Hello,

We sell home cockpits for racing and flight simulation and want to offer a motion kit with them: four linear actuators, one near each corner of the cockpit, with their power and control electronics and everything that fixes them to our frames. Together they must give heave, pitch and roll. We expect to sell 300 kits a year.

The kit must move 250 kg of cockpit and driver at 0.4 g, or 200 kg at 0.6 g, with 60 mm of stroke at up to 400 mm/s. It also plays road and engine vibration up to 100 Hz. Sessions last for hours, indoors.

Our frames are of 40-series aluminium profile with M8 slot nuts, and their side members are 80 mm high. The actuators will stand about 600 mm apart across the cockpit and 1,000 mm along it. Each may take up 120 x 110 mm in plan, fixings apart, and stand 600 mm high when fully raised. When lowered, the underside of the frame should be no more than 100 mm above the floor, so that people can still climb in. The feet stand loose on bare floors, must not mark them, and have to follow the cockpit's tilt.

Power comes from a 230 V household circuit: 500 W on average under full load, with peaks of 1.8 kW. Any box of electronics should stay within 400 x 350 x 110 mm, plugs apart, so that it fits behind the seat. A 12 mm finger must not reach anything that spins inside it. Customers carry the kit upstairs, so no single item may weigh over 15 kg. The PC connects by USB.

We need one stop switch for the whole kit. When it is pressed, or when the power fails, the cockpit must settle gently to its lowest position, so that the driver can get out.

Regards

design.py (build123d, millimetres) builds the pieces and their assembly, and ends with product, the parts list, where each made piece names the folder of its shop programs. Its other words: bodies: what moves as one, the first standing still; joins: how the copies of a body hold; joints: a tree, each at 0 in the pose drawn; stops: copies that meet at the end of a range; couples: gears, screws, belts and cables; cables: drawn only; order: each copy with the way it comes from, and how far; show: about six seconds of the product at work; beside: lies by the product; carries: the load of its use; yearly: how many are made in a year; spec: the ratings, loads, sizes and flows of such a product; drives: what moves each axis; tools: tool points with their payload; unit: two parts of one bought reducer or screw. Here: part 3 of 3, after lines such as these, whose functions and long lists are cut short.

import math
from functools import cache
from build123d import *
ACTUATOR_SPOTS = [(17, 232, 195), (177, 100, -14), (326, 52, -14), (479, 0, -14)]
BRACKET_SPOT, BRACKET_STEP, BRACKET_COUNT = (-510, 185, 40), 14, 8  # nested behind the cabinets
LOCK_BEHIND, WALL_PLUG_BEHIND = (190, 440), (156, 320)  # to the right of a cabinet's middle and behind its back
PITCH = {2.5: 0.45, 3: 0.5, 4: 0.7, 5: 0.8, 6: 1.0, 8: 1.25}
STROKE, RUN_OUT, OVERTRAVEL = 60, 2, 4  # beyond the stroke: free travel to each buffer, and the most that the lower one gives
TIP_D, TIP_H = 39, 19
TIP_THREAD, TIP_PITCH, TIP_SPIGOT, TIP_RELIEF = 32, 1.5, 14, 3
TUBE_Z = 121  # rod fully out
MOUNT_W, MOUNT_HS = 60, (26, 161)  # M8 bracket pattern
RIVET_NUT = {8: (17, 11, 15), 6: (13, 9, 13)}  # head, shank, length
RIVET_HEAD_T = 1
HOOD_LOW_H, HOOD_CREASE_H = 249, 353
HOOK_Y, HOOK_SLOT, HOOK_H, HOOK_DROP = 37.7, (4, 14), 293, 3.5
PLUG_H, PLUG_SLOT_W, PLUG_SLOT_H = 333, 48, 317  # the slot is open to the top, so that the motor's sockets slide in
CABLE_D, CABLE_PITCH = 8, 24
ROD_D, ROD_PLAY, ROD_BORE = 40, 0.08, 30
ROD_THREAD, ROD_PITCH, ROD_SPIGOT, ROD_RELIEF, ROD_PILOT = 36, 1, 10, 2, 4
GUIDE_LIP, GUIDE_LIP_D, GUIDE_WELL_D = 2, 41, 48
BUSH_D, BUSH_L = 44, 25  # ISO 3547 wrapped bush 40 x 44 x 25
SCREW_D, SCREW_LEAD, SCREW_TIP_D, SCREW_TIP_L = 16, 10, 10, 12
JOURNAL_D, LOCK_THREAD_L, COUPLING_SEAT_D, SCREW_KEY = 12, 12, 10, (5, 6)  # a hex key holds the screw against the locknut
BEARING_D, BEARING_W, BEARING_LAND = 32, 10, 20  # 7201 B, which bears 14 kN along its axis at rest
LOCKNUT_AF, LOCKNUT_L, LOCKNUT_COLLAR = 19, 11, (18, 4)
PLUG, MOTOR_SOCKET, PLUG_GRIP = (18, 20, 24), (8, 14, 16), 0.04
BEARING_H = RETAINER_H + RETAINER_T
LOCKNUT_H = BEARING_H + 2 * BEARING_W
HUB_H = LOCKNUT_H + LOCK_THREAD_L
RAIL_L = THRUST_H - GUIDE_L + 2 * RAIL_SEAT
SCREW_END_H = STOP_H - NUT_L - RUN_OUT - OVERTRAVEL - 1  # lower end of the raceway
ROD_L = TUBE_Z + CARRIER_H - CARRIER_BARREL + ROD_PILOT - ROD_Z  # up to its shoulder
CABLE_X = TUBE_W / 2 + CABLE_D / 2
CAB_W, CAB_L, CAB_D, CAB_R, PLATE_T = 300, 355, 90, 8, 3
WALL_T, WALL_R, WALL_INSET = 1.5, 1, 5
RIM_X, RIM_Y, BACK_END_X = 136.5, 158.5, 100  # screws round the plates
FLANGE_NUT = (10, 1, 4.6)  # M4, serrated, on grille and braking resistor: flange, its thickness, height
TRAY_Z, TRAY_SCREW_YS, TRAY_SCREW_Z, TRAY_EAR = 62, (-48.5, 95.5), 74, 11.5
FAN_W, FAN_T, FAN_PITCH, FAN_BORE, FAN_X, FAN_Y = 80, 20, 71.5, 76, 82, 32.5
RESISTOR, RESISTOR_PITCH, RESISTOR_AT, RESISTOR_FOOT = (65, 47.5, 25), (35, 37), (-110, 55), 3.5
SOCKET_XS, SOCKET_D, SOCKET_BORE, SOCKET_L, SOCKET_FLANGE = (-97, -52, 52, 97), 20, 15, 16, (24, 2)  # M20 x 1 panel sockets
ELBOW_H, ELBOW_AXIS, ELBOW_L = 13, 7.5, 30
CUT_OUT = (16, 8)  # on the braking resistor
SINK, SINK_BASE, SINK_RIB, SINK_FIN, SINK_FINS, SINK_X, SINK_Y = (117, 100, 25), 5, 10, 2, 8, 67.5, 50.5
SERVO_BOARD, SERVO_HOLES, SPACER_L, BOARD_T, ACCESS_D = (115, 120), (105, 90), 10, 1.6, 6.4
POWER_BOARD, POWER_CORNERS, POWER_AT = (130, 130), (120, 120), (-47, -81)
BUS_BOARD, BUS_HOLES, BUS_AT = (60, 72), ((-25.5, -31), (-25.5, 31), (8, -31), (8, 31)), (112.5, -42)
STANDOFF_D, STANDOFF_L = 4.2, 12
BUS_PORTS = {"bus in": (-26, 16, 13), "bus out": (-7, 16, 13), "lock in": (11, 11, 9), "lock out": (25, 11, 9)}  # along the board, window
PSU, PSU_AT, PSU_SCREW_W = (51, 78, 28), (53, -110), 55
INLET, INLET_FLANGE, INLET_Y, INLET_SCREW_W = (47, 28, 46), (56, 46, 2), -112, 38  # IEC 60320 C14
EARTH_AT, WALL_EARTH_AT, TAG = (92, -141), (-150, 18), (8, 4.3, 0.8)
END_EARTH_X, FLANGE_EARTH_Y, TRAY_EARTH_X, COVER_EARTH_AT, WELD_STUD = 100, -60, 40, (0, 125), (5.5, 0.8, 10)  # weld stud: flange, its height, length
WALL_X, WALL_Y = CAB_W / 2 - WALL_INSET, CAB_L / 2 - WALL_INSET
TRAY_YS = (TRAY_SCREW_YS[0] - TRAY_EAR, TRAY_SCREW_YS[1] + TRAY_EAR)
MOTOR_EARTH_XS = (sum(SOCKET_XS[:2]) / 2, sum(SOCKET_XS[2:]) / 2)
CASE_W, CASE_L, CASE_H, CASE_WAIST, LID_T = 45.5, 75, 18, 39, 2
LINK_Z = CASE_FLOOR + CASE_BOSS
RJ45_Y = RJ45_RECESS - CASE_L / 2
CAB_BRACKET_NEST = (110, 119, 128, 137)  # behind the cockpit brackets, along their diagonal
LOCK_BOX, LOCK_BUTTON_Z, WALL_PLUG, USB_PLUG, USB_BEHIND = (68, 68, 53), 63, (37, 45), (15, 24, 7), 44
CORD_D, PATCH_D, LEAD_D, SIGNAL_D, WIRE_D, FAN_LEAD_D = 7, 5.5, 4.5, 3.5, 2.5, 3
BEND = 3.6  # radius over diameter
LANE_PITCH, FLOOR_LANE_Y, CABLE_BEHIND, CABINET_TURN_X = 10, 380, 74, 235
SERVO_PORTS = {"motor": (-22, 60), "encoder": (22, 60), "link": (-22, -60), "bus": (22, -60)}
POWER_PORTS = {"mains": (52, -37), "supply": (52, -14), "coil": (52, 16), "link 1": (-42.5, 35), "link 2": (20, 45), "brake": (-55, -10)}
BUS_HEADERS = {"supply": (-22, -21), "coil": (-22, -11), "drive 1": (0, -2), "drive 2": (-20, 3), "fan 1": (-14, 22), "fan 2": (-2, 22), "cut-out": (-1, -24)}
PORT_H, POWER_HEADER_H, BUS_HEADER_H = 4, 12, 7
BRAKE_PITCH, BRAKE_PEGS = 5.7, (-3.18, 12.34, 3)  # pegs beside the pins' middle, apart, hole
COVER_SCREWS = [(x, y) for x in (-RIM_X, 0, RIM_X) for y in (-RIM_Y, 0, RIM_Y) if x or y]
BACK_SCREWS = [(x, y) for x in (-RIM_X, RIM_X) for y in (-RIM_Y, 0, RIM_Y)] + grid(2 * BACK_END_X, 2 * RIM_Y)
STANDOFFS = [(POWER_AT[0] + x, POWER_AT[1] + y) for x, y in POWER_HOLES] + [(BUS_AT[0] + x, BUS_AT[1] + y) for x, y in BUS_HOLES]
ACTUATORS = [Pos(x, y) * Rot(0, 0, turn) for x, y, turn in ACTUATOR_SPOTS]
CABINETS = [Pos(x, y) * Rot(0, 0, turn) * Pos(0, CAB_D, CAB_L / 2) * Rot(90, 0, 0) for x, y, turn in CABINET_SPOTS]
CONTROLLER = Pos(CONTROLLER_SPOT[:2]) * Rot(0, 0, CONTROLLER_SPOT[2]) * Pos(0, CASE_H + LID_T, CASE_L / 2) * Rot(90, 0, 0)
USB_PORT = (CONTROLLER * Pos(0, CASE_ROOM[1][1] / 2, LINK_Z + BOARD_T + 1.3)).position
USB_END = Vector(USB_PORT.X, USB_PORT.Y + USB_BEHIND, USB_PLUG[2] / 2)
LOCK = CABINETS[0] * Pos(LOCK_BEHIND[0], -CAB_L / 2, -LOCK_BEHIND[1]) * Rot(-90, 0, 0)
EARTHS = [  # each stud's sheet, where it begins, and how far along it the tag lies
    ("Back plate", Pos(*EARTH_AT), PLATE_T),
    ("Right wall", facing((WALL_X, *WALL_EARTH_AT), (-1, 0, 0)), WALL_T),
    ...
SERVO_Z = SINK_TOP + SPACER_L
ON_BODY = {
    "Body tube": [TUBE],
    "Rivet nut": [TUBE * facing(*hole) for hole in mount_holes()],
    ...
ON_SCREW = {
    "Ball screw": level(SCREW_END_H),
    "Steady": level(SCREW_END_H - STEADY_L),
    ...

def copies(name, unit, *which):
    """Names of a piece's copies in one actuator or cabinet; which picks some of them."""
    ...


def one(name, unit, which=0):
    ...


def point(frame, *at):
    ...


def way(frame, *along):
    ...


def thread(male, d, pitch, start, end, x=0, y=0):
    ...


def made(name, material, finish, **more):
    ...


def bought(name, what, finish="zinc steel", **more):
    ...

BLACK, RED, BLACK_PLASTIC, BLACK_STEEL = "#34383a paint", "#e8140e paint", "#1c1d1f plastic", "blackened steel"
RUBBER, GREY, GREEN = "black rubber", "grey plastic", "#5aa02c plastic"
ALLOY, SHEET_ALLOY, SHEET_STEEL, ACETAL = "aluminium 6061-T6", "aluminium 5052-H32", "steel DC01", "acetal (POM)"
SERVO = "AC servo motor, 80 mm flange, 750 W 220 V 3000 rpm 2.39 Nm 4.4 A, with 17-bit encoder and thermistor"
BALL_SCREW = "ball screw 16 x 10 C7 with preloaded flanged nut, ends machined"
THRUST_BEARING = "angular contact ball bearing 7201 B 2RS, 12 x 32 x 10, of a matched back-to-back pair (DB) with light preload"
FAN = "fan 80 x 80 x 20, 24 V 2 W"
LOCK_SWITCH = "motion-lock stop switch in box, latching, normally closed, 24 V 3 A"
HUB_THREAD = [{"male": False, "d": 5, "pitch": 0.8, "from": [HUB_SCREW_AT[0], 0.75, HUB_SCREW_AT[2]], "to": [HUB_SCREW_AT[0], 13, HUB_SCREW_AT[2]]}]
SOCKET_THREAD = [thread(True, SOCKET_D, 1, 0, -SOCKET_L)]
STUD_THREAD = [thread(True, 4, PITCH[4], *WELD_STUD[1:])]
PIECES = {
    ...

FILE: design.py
    **made("Rod", "steel C45", "chrome", threads=[thread(True, ROD_THREAD, ROD_PITCH, ROD_L + ROD_RELIEF, ROD_L + ROD_SPIGOT), thread(False, TIP_THREAD, TIP_PITCH, 0, TIP_SPIGOT + 2)]),
    **made("Tip", ACETAL, BLACK_PLASTIC, threads=[thread(True, TIP_THREAD, TIP_PITCH, TIP_H + TIP_RELIEF, TIP_H + TIP_SPIGOT)]),
    **made("Cup", ALLOY, "#2a2c2e paint"),
    **made("Cup plate", SHEET_ALLOY, RED),
    **made("Floor pad", "rubber NBR", "black rubber"),
    **bought("Servo motor", SERVO, BLACK_PLASTIC, material="aluminium 6061-T6", grams=1750),
    **bought("Servo rotor", SERVO, "steel", material="steel C45", grams=650),
    **bought("Ball screw", BALL_SCREW, "steel", material="bearing steel 100Cr6", grams=280, threads=[thread(True, JOURNAL_D, 1, LOCKNUT_H - 1 - SCREW_END_H, HUB_H - SCREW_END_H)]),
    **bought("Ball nut", BALL_SCREW, "steel", material="bearing steel 100Cr6", grams=240),
    **bought("Bearing outer ring", THRUST_BEARING, "steel", material="bearing steel 100Cr6", grams=24),
    **bought("Bearing inner ring", THRUST_BEARING, "steel", material="bearing steel 100Cr6", grams=12),
    **bought("Locknut", "self-locking hexagon locknut M12 x 1 with collar, 19 across flats", BLACK_STEEL, material="steel C45", threads=[thread(False, JOURNAL_D, 1, 0, LOCKNUT_L)]),
    **bought("Screw hub", "clamp hub for backlash-free jaw coupling size 19, bore 10", "aluminium", material=ALLOY, threads=HUB_THREAD),
    **bought("Motor hub", "clamp hub for backlash-free jaw coupling size 19, bore 19", "aluminium", material=ALLOY, threads=HUB_THREAD),
    **bought("Spider", "spider for jaw coupling size 19, 98 Shore A, 17 Nm", "#c0281e plastic", material="TPU"),
    **bought("Rod bush", f"PTFE-lined wrapped bush {ROD_D} x {BUSH_D} x {BUSH_L}", "bronze", material="phosphor bronze"),
    **bought("Wiper", "polyurethane rod wiper 40 x 48 x 5", "black rubber", material="TPU"),
    **bought("Guide rail", f"hardened and ground shaft 8 x {RAIL_L}", "steel", material="bearing steel 100Cr6"),
    **bought("Power plug", "keyed right-angle servo power plug, 4 poles, 250 V 15 A", BLACK_PLASTIC, material="PBT-GF30", grams=15),
    **bought("Encoder plug", "keyed right-angle servo encoder plug, 7 poles", BLACK_PLASTIC, material="PBT-GF30", grams=12),
    **bought("Rivet nut", "blind rivet nut M8, flat head", material="cold-heading steel C10C", set=True, threads=[thread(False, 8, PITCH[8], RIVET_HEAD_T, -RIVET_NUT[8][2])]),
    **bought("Steady clip", "DIN6799 8", BLACK_STEEL),
    **bought("Wall screw", "ISO10642 M5x12"),
    **bought("End screw", "ISO7380 M5x20", BLACK_STEEL),
    **bought("Hood screw", "ISO7380 M3x5", BLACK_STEEL),
    **bought("Clamp screw", "ISO7380 M4x16"),
    **bought("Retainer screw", "ISO10642 M4x12", BLACK_STEEL),
    **bought("Adapter screw", "ISO4762 M5x30", BLACK_STEEL),
    **bought("Motor screw", "ISO4762 M6x20", BLACK_STEEL),
    **bought("Hub screw", "ISO4762 M5x16", BLACK_STEEL),
    **bought("Nut screw", "ISO10642 M5x22", BLACK_STEEL),
    **bought("Cup screw", "ISO10642 M3x10"),
    **made("Back plate", SHEET_STEEL, BLACK),
    **made("Cover", SHEET_STEEL, BLACK),
    **made("Grille", SHEET_ALLOY, "#f2f2f2 paint"),
    **made("Left wall", SHEET_STEEL, BLACK),
    **made("Right wall", SHEET_STEEL, BLACK),
    **made("Top wall", SHEET_STEEL, BLACK),
    **made("Bottom wall", SHEET_STEEL, BLACK),
    **made("Fan tray", SHEET_STEEL, BLACK),
    **made("Air duct", "galvanised steel DX51D", "zinc steel"),
    **made("Heat sink", "aluminium 6063-T6", "aluminium"),
    **made("Servo board", "FR4", "green plastic"),
    **made("Power board", "FR4", "green plastic"),
    **made("Bus board", "FR4", "green plastic"),
    **bought("Power module", "IGBT power module STGIPS10K60A, 600 V 10 A", BLACK_PLASTIC, grams=14),
    **bought("Fan", FAN, BLACK_PLASTIC, material="PBT-GF30", grams=45),
    **bought("Impeller", FAN, BLACK_PLASTIC, material="PBT-GF30", grams=30),
    **bought("Logic supply", "enclosed power supply, 88-264 V AC to 24 V 1.1 A", "aluminium", grams=200, threads=[thread(False, 3, PITCH[3], 0, 6, y=side * PSU_SCREW_W / 2) for side in (-1, 1)]),
    **bought("Braking resistor", "aluminium-housed braking resistor 100 ohm 100 W, with manual-reset thermal cut-out 80 C, normally closed", "gold", material=ALLOY, grams=130),
    **bought("Mains inlet", "IEC C14 inlet with two-pole switch, fuse T10A and mains filter, 250 V 10 A", BLACK_PLASTIC, grams=110),
    **bought("Mains plug", "right-angle IEC C13 plug, 250 V 10 A", BLACK_PLASTIC, material="PVC", grams=30),
    **bought("Wall plug", "earthed mains plug CEE 7/7, 250 V 16 A", BLACK_PLASTIC, material="PVC", grams=45),
    **bought("Motor socket", "keyed panel socket M20, 4 poles, 400 V 15 A", "chrome", grams=20, threads=SOCKET_THREAD),
    **bought("Encoder socket", "keyed panel socket M20, 8 poles", "chrome", grams=20, threads=SOCKET_THREAD),
    **bought("Socket nut", "panel nut M20 x 1", "chrome", material="brass C360", threads=[thread(False, SOCKET_D, 1, 0, 3)]),
    **bought("Motor cable plug", "keyed right-angle overmoulded plug, 4 poles, 400 V 15 A", BLACK_PLASTIC, material="TPU", grams=20),
    **bought("Encoder cable plug", "keyed right-angle overmoulded plug, 8 poles", BLACK_PLASTIC, material="TPU", grams=20),
    **bought("Mounting nut", "blind rivet nut M6, flat head", material="cold-heading steel C10C", set=True, threads=[thread(False, 6, PITCH[6], RIVET_HEAD_T, -RIVET_NUT[6][2])]),
    **bought("Spacer", "hexagon spacer M3 x 10, male and female", "brass", material="brass C360", threads=[thread(True, 3, PITCH[3], 0, -6), thread(False, 3, PITCH[3], SPACER_L, SPACER_L - 7)]),
    **bought("Tray spacer", "self-clinching through spacer 4.2 x 16.5, with shoulder and knurled shank", material="free-cutting steel 11SMnPb30"),
    **bought("Weld stud", "earthing weld stud M4 x 10 with ignition tip and wide flange", "copper", material="mild steel S235", threads=STUD_THREAD),
    **bought("Grille stud", "weld stud M4 x 10 with ignition tip", "copper", material="mild steel S235", threads=STUD_THREAD),
    **bought("Earth tag", "ring terminal M4 for the earth wire", "tin", material="copper"),
    **bought("Grille nut", "serrated flange nut M4", material="cold-heading steel C10C", threads=[thread(False, 4, PITCH[4], 0, FLANGE_NUT[2])]),
    **bought("Grommet", "rubber grommet, bore 12, for a 16 hole in 1.5 sheet", RUBBER, material="rubber EPDM"),
    **bought("Cover screw", "ISO10642 M4x8"),
    **bought("Back screw", "ISO7380 M4x8"),
    **bought("Tray screw", "ISO7380 M4x25"),
    **bought("Sink screw", "ISO7380 M4x10"),
    **bought("Resistor screw", "ISO7380 M4x10"),
    **bought("Module screw", "ISO7380 M3x10"),
    **bought("Board screw", "ISO7380 M3x6"),
    **bought("Duct screw", "ISO7380 M3x6"),
    **bought("Supply screw", "ISO7380 M3x6"),
    **bought("Inlet screw", "ISO7380 M3x6"),
    **bought("Fan screw", "TAPPING 4.8x9.5"),
    **bought("Cover nut", "CLINCH M4"),
    **bought("Back nut", "CLINCH M4"),
    **bought("Tray nut", "CLINCH M4"),
    **bought("Inlet nut", "CLINCH M3"),
    **bought("Standoff", "STANDOFF M3x12"),
    **bought("Earth stud", "STUD M4x12"),
    **bought("Resistor nut", "serrated flange nut M4", material="cold-heading steel C10C", threads=[thread(False, 4, PITCH[4], 0, FLANGE_NUT[2])]),
    **bought("Earth nut", "ISO10511 M4"),
    **made("Controller case", ALLOY, BLACK),
    **made("Controller lid", SHEET_ALLOY, BLACK),
    **made("Link board", "FR4", "green plastic"),
    **made("Bracket", "mild steel S235", BLACK),
    **made("Cabinet bracket", "mild steel S235", BLACK),
    **bought("Lid screw", "ISO7380 M3x8"),
    **bought("Link screw", "ISO7380 M2.5x5"),
    **bought("USB plug", "USB type A plug of the lead to the PC, 5 V 0.5 A", BLACK_PLASTIC, material="PVC", grams=6),
    **bought("Lock switch", LOCK_SWITCH, "#e8c018 plastic", material="PC", grams=150),
    **bought("Lock button", LOCK_SWITCH, "#c0281e plastic", material="PC", grams=20),
}


def actuator_joins(i):
    pairs = [("Rivet nut", "Body tube", "stake"), ("Rod bush", "Guide block", "press"), ("Guide rail", "Guide block", "press"), ("Guide rail", "Bearing block", "press"),
             ("Lower buffer", "Guide block", "glue"), ("Upper buffer", "Retainer", "glue"), ("Top plate", "Top cap", "glue"), ("Power plug", "Servo motor", "press"), ("Encoder plug", "Servo motor", "press"),
             ("Screw hub", "Ball screw", "clamp"), ("Motor hub", "Servo rotor", "clamp"), ("Steady clip", "Ball screw", "snap"), ("Floor pad", "Cup plate", "glue"), ("Tip", "Cup", "rests")]
    return [[copy, one(other, i), how] for name, other, how in pairs for copy in copies(name, i)]


def wall_at(x, y):
    return {-RIM_X: "Left wall", RIM_X: "Right wall"}.get(x, "Top wall" if y > 0 else "Bottom wall")


def press_nuts(wall, i):
    """The press nuts in a wall's back and front flanges."""
    return [copies(name, i, *[k for k, p in enumerate(places) if wall_at(*p) == wall]) for name, places in (("Back nut", BACK_SCREWS), ("Cover nut", COVER_SCREWS))]


WALLS = ("Left wall", "Right wall", "Top wall", "Bottom wall")


def cabinet_joins(i):
    pairs = [("Standoff", "Back plate", "press"), ("Tray nut", "Fan tray", "press"), ("Inlet nut", "Right wall", "press"),
             ("Weld stud", "Cover", "weld"), ("Grille stud", "Cover", "weld"), ("Grommet", "Fan tray", "snap"), ("Mains plug", "Mains inlet", "press")]
    twins = [("Power module", "Servo board", "solder"), ("Motor cable plug", "Motor socket", "press"), ("Encoder cable plug", "Encoder socket", "press")]
    return ([[copy, one(other, i), how] for name, other, how in pairs for copy in copies(name, i)]
            + [[one(name, i, k), one(other, i, k), how] for name, other, how in twins for k in (0, 1)]
            + [[stud, one(sheet, i), "press"] for stud, (sheet, *_) in zip(copies("Earth stud", i), EARTHS)]
            + [[spacer, one(WALLS[k // 2], i), "press"] for k, spacer in enumerate(copies("Tray spacer", i))]
            + [[nut, one(wall, i), "press"] for wall in WALLS for side in press_nuts(wall, i) for nut in side]
            + [[nut, one(WALLS[k // 2], i), "stake"] for k, nut in enumerate(copies("Mounting nut", i))])


UP, DOWN, EAST, WEST, NORTH, SOUTH = (0, 0, 1), (0, 0, -1), (1, 0, 0), (-1, 0, 0), (0, 1, 0), (0, -1, 0)


def stepper(frame, i):
    """Steps of assembly in one actuator or cabinet. what: a piece's name, a group's ("@...") or a list of copies."""
    def put(what, side=None, travel=0):
        names = what if isinstance(what, list) else [f"{what} {i + 1}"] if what[0] == "@" else copies(what, i)
        return {"put": names, **({"from": way(frame, *side), "travel": travel} if side else {})}
    return put, lambda name, *steps: {"group": f"{name} {i + 1}", "steps": list(steps)}


def actuator_order(i):
    frame = ACTUATORS[i]
    put, group = stepper(frame, i)
    bearing = lambda k: [one("Bearing outer ring", i, k), one("Bearing inner ring", i, k)]
    return [
        group("thrust", put("Bearing block"), put(bearing(0), DOWN, 45), put(bearing(1), DOWN, 35), put("Retainer", DOWN, 25), put("Retainer screw", DOWN, 35), put("Upper buffer", DOWN, 25)),
        group("motor", put([one("Servo motor", i), one("Servo rotor", i)]), put("Motor hub", DOWN, 25), put(copies("Hub screw", i, 1), NORTH, 35)),
        group("guide", put("Guide block"), put(copies("Rod bush", i, 0), UP, 80), put(copies("Rod bush", i, 1), UP, 50), put("Lower buffer", UP, 10), put("Guide rail", UP, 20)),
        group("drive", put([one("Ball screw", i), one("Ball nut", i)]), put("Nut carrier", DOWN, 80), put("Slider", UP, 160), put("Stop plate", UP, 150), put("Nut screw", UP, 30),
              put("Steady", DOWN, 20), put("Steady clip", WEST, 20), put("Rod", DOWN, 60), put("@thrust", UP, 80), put("Locknut", UP, 35), put("Screw hub", UP, 25),
              put(copies("Hub screw", i, 0), SOUTH, 35), put("Spider", UP, 25), put("Motor adapter", UP, 60), put("Adapter screw", DOWN, 55), put("@guide", DOWN, 290),
              put("@motor", UP, 60), put("Motor screw", UP, 120)),
        # The tube stands on the end plates, and the drive is lowered until it lands on them
        group("actuator", put("Body tube"), put(copies("Rivet nut", i, 0, 1, 2, 3), SOUTH, 20), put(copies("Rivet nut", i, 4, 5, 6, 7), NORTH, 20), put("End plate", DOWN, 10),
              put("Wiper", DOWN, 10), put("Under plate", DOWN, 10), put("@drive", UP, 500), put("End screw", DOWN, 25), put(copies("Wall screw", i, 0, 1, 4, 5), SOUTH, 20),
              put(copies("Wall screw", i, 2, 3, 6, 7), NORTH, 20), put("Tip", DOWN, 20), put("Power plug", EAST, 15), put("Encoder plug", EAST, 15),
              put("Cable clamp", EAST, 15), put("Clamp screw", EAST, 20), put("Top cap", UP, 20), put(copies("Wall screw", i, 8, 9), SOUTH, 20),
              put(copies("Wall screw", i, 10, 11), NORTH, 20), put("Top plate", UP, 10),
              {"put": copies("Hood", i), "path": [[0, 0, HOOK_DROP], [25 * v for v in way(frame, *EAST)]]}, put("Hood screw", EAST, 10)),
        group("foot", put("Cup"), put("Cup plate", DOWN, 10), put("Cup screw", DOWN, 15), put("Floor pad", DOWN, 10)),
        put("@foot", UP, 40), put("@actuator", UP, 40),
    ]


def cabinet_order(i):
    put, group = stepper(CABINETS[i], i)
    nuts = lambda wall: [put(press_nuts(wall, i)[0], UP, 6), put(press_nuts(wall, i)[1], DOWN, 6)]
    on = lambda name, panel: copies(name, i, *[k for k, (sheet, *_) in enumerate(EARTHS) if sheet == panel])
    lug = lambda panel, inward: [put(on(name, panel), inward, 15) for name in ("Earth tag", "Earth nut")]
    earth = lambda panel, out, inward: [put(on("Earth stud", panel), out, 15), *lug(panel, inward)]
    duct = lambda k, out: [put(copies("Air duct", i, k), out, 30), put(copies("Duct screw", i, 2 * k, 2 * k + 1), out, 10)]
    low_screws = len(STANDOFFS)
    stage = lambda k: [put(copies("Heat sink", i, k), UP, 10), put(copies("Power module", i, k), UP, 10), put(copies("Spacer", i, *range(4 * k, 4 * k + 4)), UP, 10),
                       put(copies("Servo board", i, k), UP, 10), put(copies("Module screw", i, 2 * k, 2 * k + 1), UP, 20)]
    return [
        group("left", put("Left wall"), *nuts("Left wall"), put(copies("Mounting nut", i, 0, 1), WEST, 20), put(copies("Tray spacer", i, 0, 1), EAST, 6),
              *earth("Left wall", DOWN, UP), put("Braking resistor", EAST, 30), put("Resistor screw", WEST, 15), put("Resistor nut", EAST, 10)),
        group("right", put("Right wall"), *nuts("Right wall"), put(copies("Mounting nut", i, 2, 3), EAST, 20), put(copies("Tray spacer", i, 2, 3), WEST, 6),
              *earth("Right wall", EAST, WEST), put("Inlet nut", WEST, 6), put("Mains inlet", EAST, 55), put("Inlet screw", EAST, 10)),
        group("top", put("Top wall"), *nuts("Top wall"), *earth("Top wall", NORTH, SOUTH), put("Motor socket", NORTH, 20), put("Encoder socket", NORTH, 20), put("Socket nut", SOUTH, 20)),
        group("bottom", put("Bottom wall"), *nuts("Bottom wall"), *earth("Bottom wall", SOUTH, NORTH)),
        group("fans", put("Fan tray"), put(copies("Tray nut", i, 0, 1), EAST, 6), put(copies("Tray nut", i, 2, 3), WEST, 6), *earth("Fan tray", SOUTH, NORTH), put("Grommet", UP, 6),
              *[put([one("Fan", i, k), one("Impeller", i, k)], UP, 25) for k in (0, 1)], put("Fan screw", DOWN, 15)),
        group("lid", put("Cover"), put("Weld stud", DOWN, 15), put("Grille stud", DOWN, 15), put("Grille", DOWN, 15), put("Grille nut", DOWN, 15), *lug("Cover", DOWN)),
        group("cabinet", put("Back plate"), put("Standoff", DOWN, 15), *earth("Back plate", DOWN, UP), put("Power board", UP, 10), put("Bus board", UP, 10), put(copies("Board screw", i)[:low_screws], UP, 10),
              *stage(0), *stage(1), put("Sink screw", DOWN, 15), put(copies("Board screw", i)[low_screws:], UP, 10), *duct(0, WEST), *duct(1, EAST),
              put("Logic supply", UP, 10), put("Supply screw", DOWN, 10),
              put("@left", WEST, 40), put("@right", EAST, 60), put("@top", NORTH, 30), put("@bottom", SOUTH, 30), put("Back screw", DOWN, 12), put("@fans", UP, 30),
              put(copies("Tray screw", i, 0, 1), WEST, 30), put(copies("Tray screw", i, 2, 3), EAST, 30), put("@lid", UP, 15), put("Cover screw", UP, 12)),
        put("@cabinet", NORTH, 400), put("Motor cable plug", NORTH, 15), put("Encoder cable plug", NORTH, 15), put("Mains plug", EAST, 20),
    ]


def loose_order():
    put, group = stepper(CONTROLLER, 0)
    brackets = [{"put": [f"Bracket-{k + 1}"], "from": list(UP), "travel": 180} for k in range(BRACKET_COUNT)]
    brackets += [{"put": [f"Cabinet bracket-{k + 1}"], "from": list(UP), "travel": 350} for k in range(len(CAB_BRACKET_NEST))]
    return [group("controller", put(["Controller case-1"]), put(["Link board-1"], UP, 20), put(["Link screw-1", "Link screw-2"], UP, 20), put(["Controller lid-1"], UP, 10),
                  put([f"Lid screw-{k}" for k in (1, 2, 3, 4)], UP, 12)),
            put("@controller", NORTH, 90), put(["Lock switch-1", "Lock button-1"], NORTH, 90), put(["Wall plug-1", "Wall plug-2", "USB plug-1"], NORTH, 50), *brackets]


def laid(d, finish, corners, body="floor", carried=0):
    """A cable through the corners, each one rounded. The first few of them ride on the body."""
    corners, radius = [Vector(*p) for p in corners], BEND * d
    ways = [(b - a).normalized() for a, b in zip(corners, corners[1:])]
    through = [(0, corners[0], ways[0])]
    for k, (corner, into, out) in enumerate(zip(corners[1:], ways, ways[1:]), 1):
        half = math.radians(into.get_angle(out)) / 2
        leg, rise = radius * math.tan(half), radius / math.cos(half) - radius
        through += [(k, corner - into * leg, into), (k, corner + (out - into).normalized() * rise, (into + out).normalized()), (k, corner + out * leg, out)]
    through.append((len(ways), corners[-1], ways[-1]))
    return {"d": d, "finish": finish, "through": [[body if k < carried else "floor", [round(v, 2) for v in at], [round(v, 4) for v in along]] for k, at, along in through]}


def actuator_cable(i, k):
    """k is 0 for power and 1 for the encoder. It leaves the hood, hangs behind the rod and lies in a lane of its own."""
    stand, (x, y, turn), cabinet, socket = ACTUATORS[i], ACTUATOR_SPOTS[i], CABINETS[i // 2], 2 * (i % 2) + k
    rear, side, mouth = math.copysign(1, math.cos(math.radians(turn))), (k - 0.5) * CABLE_PITCH, TUBE_Z + HOOD_LOW_H
    hang, lane_y, low = (x + 1 + k * LANE_PITCH, y + CABLE_BEHIND + rear * side), FLOOR_LANE_Y + (2 * i + k) * LANE_PITCH, CABLE_D / 2
    floor, lane, top = low - CAB_L / 2, -LANE_PITCH * (socket + 1), WALL_Y + SOCKET_FLANGE[1] + ELBOW_AXIS
    bend = point(cabinet, CABINET_TURN_X - socket * LANE_PITCH / 2, floor, lane)
    corners = [point(stand, CABLE_X, side, TUBE_Z + PLUG_H - PLUG[2] / 2), point(stand, CABLE_X, side, mouth - 15), point(stand, CABLE_X, side + rear * CABLE_BEHIND, mouth - 85),
               (*hang, mouth - 150), (*hang, low), (hang[0], lane_y, low), (bend[0], lane_y, low), bend, point(cabinet, SOCKET_XS[socket], floor, lane),
               point(cabinet, SOCKET_XS[socket], top, -30), point(cabinet, SOCKET_XS[socket], top, CAB_D / 2 - ELBOW_L)]
    return laid(CABLE_D, RUBBER, corners, f"body {i + 1}", 4)


def servo_port(k, name, out=0):
    x, y = SERVO_PORTS[name]
    return (2 * k - 1) * SINK_X + x, SINK_Y + y + math.copysign(out, y), SERVO_Z + BOARD_T + PORT_H


def power_port(name, z=STANDOFF_L + BOARD_T + POWER_HEADER_H, shift=0):
    return POWER_AT[0] + POWER_PORTS[name][0], POWER_AT[1] + POWER_PORTS[name][1] + shift, z


def bus_header(name, z=STANDOFF_L + BOARD_T + BUS_HEADER_H):
    return BUS_AT[0] + BUS_HEADERS[name][0], BUS_AT[1] + BUS_HEADERS[name][1], z


def wall_port(name, x=BUS_AT[0] + BUS_BOARD[0] / 2):
    y, _, height = BUS_PORTS[name]
    return x, BUS_AT[1] + y, STANDOFF_L + 1 + height / 2

def cabinet_cables(i):
    inlet_x, mains_y, level = WALL_X - INLET[2], power_port("mains")[1], servo_port(0, "link")[2]
    strip = lambda x, z=PLATE_T + PSU[2] - 12: (PSU_AT[0] + x, PSU_AT[1] + PSU[1] / 2 - 6, z)
    resistor = lambda end, out=0, x=WALL_T + 13 - WALL_X: (x, RESISTOR_AT[0] + end * (RESISTOR[0] / 2 + 9 + out), RESISTOR_AT[1])
    wall_tag = lambda along, off=0: (WALL_X - WALL_T - 1.3 - off, WALL_EARTH_AT[0] + along, WALL_EARTH_AT[1])
    along_end = lambda end, x: (x, end * (WALL_Y - WALL_T - 1.3), WALL_EARTH_AT[1])
    flange_tag = lambda along, z=PLATE_T + WALL_T + 1.3: (-RIM_X, FLANGE_EARTH_Y + along, z)
    cover_tag = lambda along, z=CAB_D - PLATE_T - 1.5: (COVER_EARTH_AT[0] + along, COVER_EARTH_AT[1], z)
    tray_tag = lambda x: (x, TRAY_YS[1] + 1.3, TRAY_SCREW_Z)
    on_back = lambda x, y: (x, y, flange_tag(0)[2])
    cut_out = lambda y, z: (WALL_T + RESISTOR[2] + CUT_OUT[1] / 2 - WALL_X, y, z)
    (left, right), over, cut_out_y = MOTOR_EARTH_XS, 78, bus_header("cut-out")[1]
    cord = lambda height, z: (WALL_PLUG_BEHIND[0], height - CAB_L / 2, z)
    plug_height, plug_end, lying = CAB_L / 2 + INLET_Y - 11.5, WALL_PLUG[1] - WALL_PLUG_BEHIND[1], CABLE_D + CORD_D / 2 + 0.5
    runs = [
        (CORD_D, RUBBER, [cord(plug_height, CAB_D / 2 - 14), cord(plug_height, 10), cord(lying, -60), cord(lying, plug_end + 55), cord(WALL_PLUG[0] / 2, plug_end + 20), cord(WALL_PLUG[0] / 2, plug_end)]),
        (PATCH_D, RUBBER, [(inlet_x, mains_y, 50), power_port("mains", 50), power_port("mains")]),
        (WIRE_D, GREEN, [(inlet_x, INLET_Y - 14, 38), (inlet_x - 11, INLET_Y - 14, 38), (inlet_x - 11, INLET_Y - 12, 4.3), (EARTH_AT[0] - 1, EARTH_AT[1] + 4, 4.3)]),
        (WIRE_D, GREEN, [(EARTH_AT[0] + 4.2, EARTH_AT[1], 4.3), (EARTH_AT[0] + 16, EARTH_AT[1], 4.3), wall_tag(22, 17), wall_tag(22), wall_tag(4.2)]),
        (WIRE_D, GREEN, [wall_tag(-4.2), along_end(-1, wall_tag(0)[0]), along_end(-1, END_EARTH_X + 4.2)]),
        (WIRE_D, GREEN, [along_end(-1, END_EARTH_X - 4.2), along_end(-1, -RIM_X), flange_tag(-40, WALL_EARTH_AT[1]), flange_tag(-20), flange_tag(-4.2)]),
        (WIRE_D, GREEN, [flange_tag(4.2), flange_tag(25), on_back(-115, -10), on_back(0, -10), on_back(0, 135), on_back(-120, 135), along_end(1, -120), along_end(1, -END_EARTH_X - 4.2)]),
        (WIRE_D, GREEN, [along_end(1, 4.2 - END_EARTH_X), along_end(1, left - 4.2)]),
        (WIRE_D, GREEN, [along_end(1, left + 4.2), along_end(1, right - 4.2)]),
        # These two are loose, to lay cover and tray aside
        (WIRE_D, GREEN, [along_end(1, right + 4.2), along_end(1, 120), (*along_end(1, 120)[:2], TRAY_SCREW_Z), tray_tag(120), tray_tag(TRAY_EARTH_X + 4.2)]),
        (WIRE_D, GREEN, [tray_tag(TRAY_EARTH_X - 4.2), tray_tag(-50), cover_tag(-50), cover_tag(-4.2)]),
        (SIGNAL_D, GREY, [cut_out(RESISTOR_AT[0], RESISTOR_AT[1] + CUT_OUT[0] / 2), cut_out(RESISTOR_AT[0], over), cut_out(cut_out_y, over), bus_header("cut-out", over), bus_header("cut-out")]),
        (LEAD_D, RUBBER, [power_port("supply"), power_port("supply", 50), strip(-17, 50), strip(-17)]),
        (SIGNAL_D, GREY, [strip(11), strip(11, 38), bus_header("supply", 38), bus_header("supply")]),
        (SIGNAL_D, GREY, [bus_header("coil"), bus_header("coil", 45), power_port("coil", 45), power_port("coil")]),
        (LEAD_D, RUBBER, [power_port("link 1"), power_port("link 1", level), servo_port(0, "link")]),
        (LEAD_D, RUBBER, [power_port("link 2"), power_port("link 2", level), servo_port(1, "link", 23), servo_port(1, "link")]),
        (SIGNAL_D, GREY, [bus_header("drive 1"), bus_header("drive 1", 54), (-5, bus_header("drive 1")[1], 54), servo_port(0, "bus", 30), servo_port(0, "bus")]),
        (SIGNAL_D, GREY, [bus_header("drive 2"), bus_header("drive 2", level), servo_port(1, "bus")]),
    ]
    for k, end in enumerate((-1, 1)):
        runs.append((WIRE_D, RUBBER, [power_port("brake", shift=end * BRAKE_PITCH / 2), power_port("brake", RESISTOR_AT[1], end * BRAKE_PITCH / 2), resistor(end, 13, -108), resistor(end, 13), resistor(end)]))
        fan, z = bus_header(f"fan {k + 1}"), 48.5 + 3.5 * k
        runs.append((FAN_LEAD_D, RUBBER, [fan, (*fan[:2], z), (3 * end, fan[1], z), (3 * end, FAN_Y, z), (3 * end, FAN_Y, 80), (end * (FAN_X - FAN_W / 2), FAN_Y, 80)]))
        core, stud = lambda x, y: (x, y, CAB_D / 2 - 6), along_end(1, MOTOR_EARTH_XS[k])
        runs.append((WIRE_D, GREEN, [core(SOCKET_XS[2 * k], WALL_Y - SOCKET_L), core(SOCKET_XS[2 * k], 145), core(stud[0], 145), core(*stud[:2]), (*stud[:2], stud[2] + 4.2)]))
        for name, x in zip(("motor", "encoder"), SOCKET_XS[2 * k :]):
            socket = lambda out: (x, WALL_Y - SOCKET_L - out, CAB_D / 2)
            runs.append((PATCH_D, RUBBER if name == "motor" else GREY, [servo_port(k, name), servo_port(k, name, 14), socket(10), socket(0)]))
    return [laid(d, finish, [point(CABINETS[i], *p) for p in corners]) for d, finish, corners in runs]


def link_cables():
    first, second = CABINETS
    link = lambda kind: [point(first, *wall_port(f"{kind} out")), point(first, *wall_port(f"{kind} out", 170)), point(second, *wall_port(f"{kind} in", 260)), point(second, *wall_port(f"{kind} in"))]
    lead = [point(first, *wall_port("lock in")), point(first, *wall_port("lock in", LOCK_BEHIND[0])), point(LOCK, 0, -LOCK_BOX[1] / 2 - 90, 20), point(LOCK, 0, -LOCK_BOX[1] / 2, 20)]
    (x, y, z), over, behind = USB_PORT, 16, 27
    usb = [(x, y, z), (x, y, z + over), (x, y + behind, z + over), (x, y + behind, USB_END.Z), tuple(USB_END)]
    socket_z, low, front, round_x = LINK_Z + BOARD_T + 5.5, SIGNAL_D / 2, CAB_D + 6, CAB_W / 2 + 15
    bus = [point(CONTROLLER, 0, RJ45_Y, socket_z), point(CONTROLLER, 0, low - CASE_L / 2, socket_z)]
    bus += [point(first, x, low - CAB_L / 2, z) for x, z in (((first.inverse() * CONTROLLER).position.X, front), (round_x, front), (round_x, wall_port("bus in")[2]))]
    bus += [point(first, *wall_port("bus in", round_x)), point(first, *wall_port("bus in"))]
    return [laid(SIGNAL_D, RUBBER, bus), laid(PATCH_D, GREY, link("bus")), laid(LEAD_D, RUBBER, link("lock")), laid(LEAD_D, RUBBER, lead), laid(SIGNAL_D, RUBBER, usb)]


def lifts(*heights):
    return {f"lift {k + 1}": h for k, h in enumerate(heights)}


FOUR, TWO, MID = range(len(ACTUATORS)), range(len(CABINETS)), -STROKE / 2
MOTOR_RATED, MOTOR_AMPS, LIMIT_AMPS, SCREW_EFFICIENCY = 2.39, 4.4, 7, 0.9  # rms; the limit keeps the power module under 10 A at the crest
MOTOR_PEAK = MOTOR_RATED * LIMIT_AMPS / MOTOR_AMPS
thrust = lambda torque: round(2 * math.pi * torque * SCREW_EFFICIENCY / (SCREW_LEAD / 1000), -1)
PAYLOAD_KG, DYNAMIC_N = 250 / 4, 860

product = {
    "name": "Four-actuator motion kit for simulator cockpits",
    "yearly": 300,
    "pieces": PIECES,  # the M8 and M6 bolts, washers and slot nuts that fix brackets and cabinets to a cockpit come in the box and aren't drawn
    "bodies": {"floor": [], **{f"{body} {i + 1}": [copy for name in names for copy in copies(name, i)] for i in FOUR for body, names in (("body", ON_BODY), ("screw", ON_SCREW))}},
    # Press nuts, studs, standoffs and tray spacers are clinched; the cover's studs are welded by capacitor discharge
    "joins": [join for i in FOUR for join in actuator_joins(i)] + [join for i in TWO for join in cabinet_joins(i)],
    "joints": [joint for i in FOUR for joint in (
        {"name": f"lift {i + 1}", "type": "slide", "on": "floor", "moves": f"body {i + 1}", "at": point(ACTUATORS[i], 0, 0, TUBE_Z + GUIDE_LIP + BUSH_L), "axis": list(UP), "range": [-STROKE - RUN_OUT, RUN_OUT]},
        {"name": f"spin {i + 1}", "type": "hinge", "on": f"body {i + 1}", "moves": f"screw {i + 1}", "at": point(ACTUATORS[i], 0, 0, TUBE_Z + BEARING_H + BEARING_W), "axis": list(UP)})],
    "couples": [{"follows": f"spin {i + 1}", "drive": f"lift {i + 1}", "ratio": 360 / SCREW_LEAD, "between": [one("Ball screw", i), one("Ball nut", i)], "unit": True} for i in FOUR],
    "drives": [{"joint": f"lift {i + 1}", "by": [one("Servo motor", i), one("Servo rotor", i)], "rated": thrust(MOTOR_RATED), "peak": thrust(MOTOR_PEAK), "speed": 400, "brake": False} for i in FOUR],
    "tools": [{"on": one("Body tube", i), "at": point(ACTUATORS[i], 0, 0, TUBE_Z + sum(MOUNT_HS) / 2), "payload_kg": PAYLOAD_KG} for i in FOUR],
    "stops": [{"joint": f"lift {i + 1}", "at": at, "between": [one(a, i), one(b, i)]} for i in FOUR for at, a, b in ((RUN_OUT, "Nut carrier", "Lower buffer"), (-STROKE - RUN_OUT, "Stop plate", "Upper buffer"))],
    "carries": [{"on": [one("Body tube", i) for i in FOUR], "newtons": len(FOUR) * DYNAMIC_N}],
    # Rails of each cabinet:
    #   mains, 230 V: wall plug, cord, inlet with switch, T10A fuse and filter, power board. Each drive limits its input to 430 W, so the cabinet draws 250 W
    #     on average (1.7 A; 3.3 A at 115 V) and 890 W (6 A; 12 A at 115 V) for the 0.15 s of a full stroke
    #   earth: one harness reaches a stud on each of the six panels and on the fan tray, and a stud for each motor socket; the grille's nuts bond it to the cover
    #     The braking resistor's serrated nuts bond its housing to its screws, whose heads bear on bare seats of the left wall
    #   link, 325 V DC (160 V on 115 V mains) 6 A, bled to 60 V in six minutes: lock relay, inrush limiter, rectifier and capacitors of the power board, by the two link leads to the servo boards
    #   24 V 1.1 A: logic supply to the bus board, and from there to servo boards, fans and relay coils
    #   5 V 0.5 A on the safe side, 15 V 65 mA (reinforced insulation) and 3.3 V 0.1 A on the link's side: converters on each servo board
    # Motors, 4.4 A rated and limited to 7 A: each on the power module of its servo board, by motor lead, panel socket and power cable (4 x 1.5 mm2, earth and screen)
    #   Within the 430 W a lift gives 860 N up to 380 mm/s, its rated thrust up to 240 mm/s and its peak thrust up to 130 mm/s
    # Encoders, which also report the windings' thermistors: 5 V and RS-485 of the same board, by encoder lead, panel socket and encoder cable
    # Braking: no holding brake. A relay on each servo board takes the motor off the power module and shorts its windings when the lock opens, or on any fault or reset of the drive
    # Lock switch: a closed 24 V loop runs through the braking resistor's cut-out and the first cabinet's lock input, and a contact passes it on by the lock link
    #   Open, it blocks the gate signals in hardware, drops the motor relays and cuts the mains to the link. A drive's reset blocks its gate signals likewise
    # Fans, 24 V 2 W: a header each on the bus board
    # Controller: 5 V 0.1 A by the USB lead; isolated CAN by the bus cord to the first cabinet, and by the bus link to the second, whose jumper ends the bus
    "cables": [actuator_cable(i, k) for i in FOUR for k in (0, 1)] + [cable for i in TWO for cable in cabinet_cables(i)] + link_cables(),
    "order": [step for i in TWO for step in cabinet_order(i)] + [step for i in FOUR for step in actuator_order(i)] + loose_order(),
    "show": [  # lifts 1 and 2 are the front pair, 1 and 3 the left pair
        {"move": lifts(-STROKE, -STROKE, -STROKE, -STROKE), "seconds": 1.0},  # heave
        {"move": lifts(0, 0, -STROKE, -STROKE), "seconds": 0.8},  # pitch
        {"move": lifts(-STROKE, -STROKE, 0, 0), "seconds": 0.8},
        {"move": lifts(0, -STROKE, 0, -STROKE), "seconds": 0.8},  # roll
        {"move": lifts(-STROKE, 0, -STROKE, 0), "seconds": 0.8},
        {"move": lifts(MID, MID, MID, MID), "seconds": 0.8},
        {"move": lifts(0, 0, 0, 0), "seconds": 1.0},
    ],
    "beside": ["Controller case-1", "Lock switch-1", *[f"Bracket-{k + 1}" for k in range(BRACKET_COUNT)], *[f"Cabinet bracket-{k + 1}" for k in range(len(CAB_BRACKET_NEST))]],
    "spec": {
        "grams": 62000,
        "volts": 230,
        "watts": 500,  # the mean under full load; peaks reach 1.8 kW
    },
}
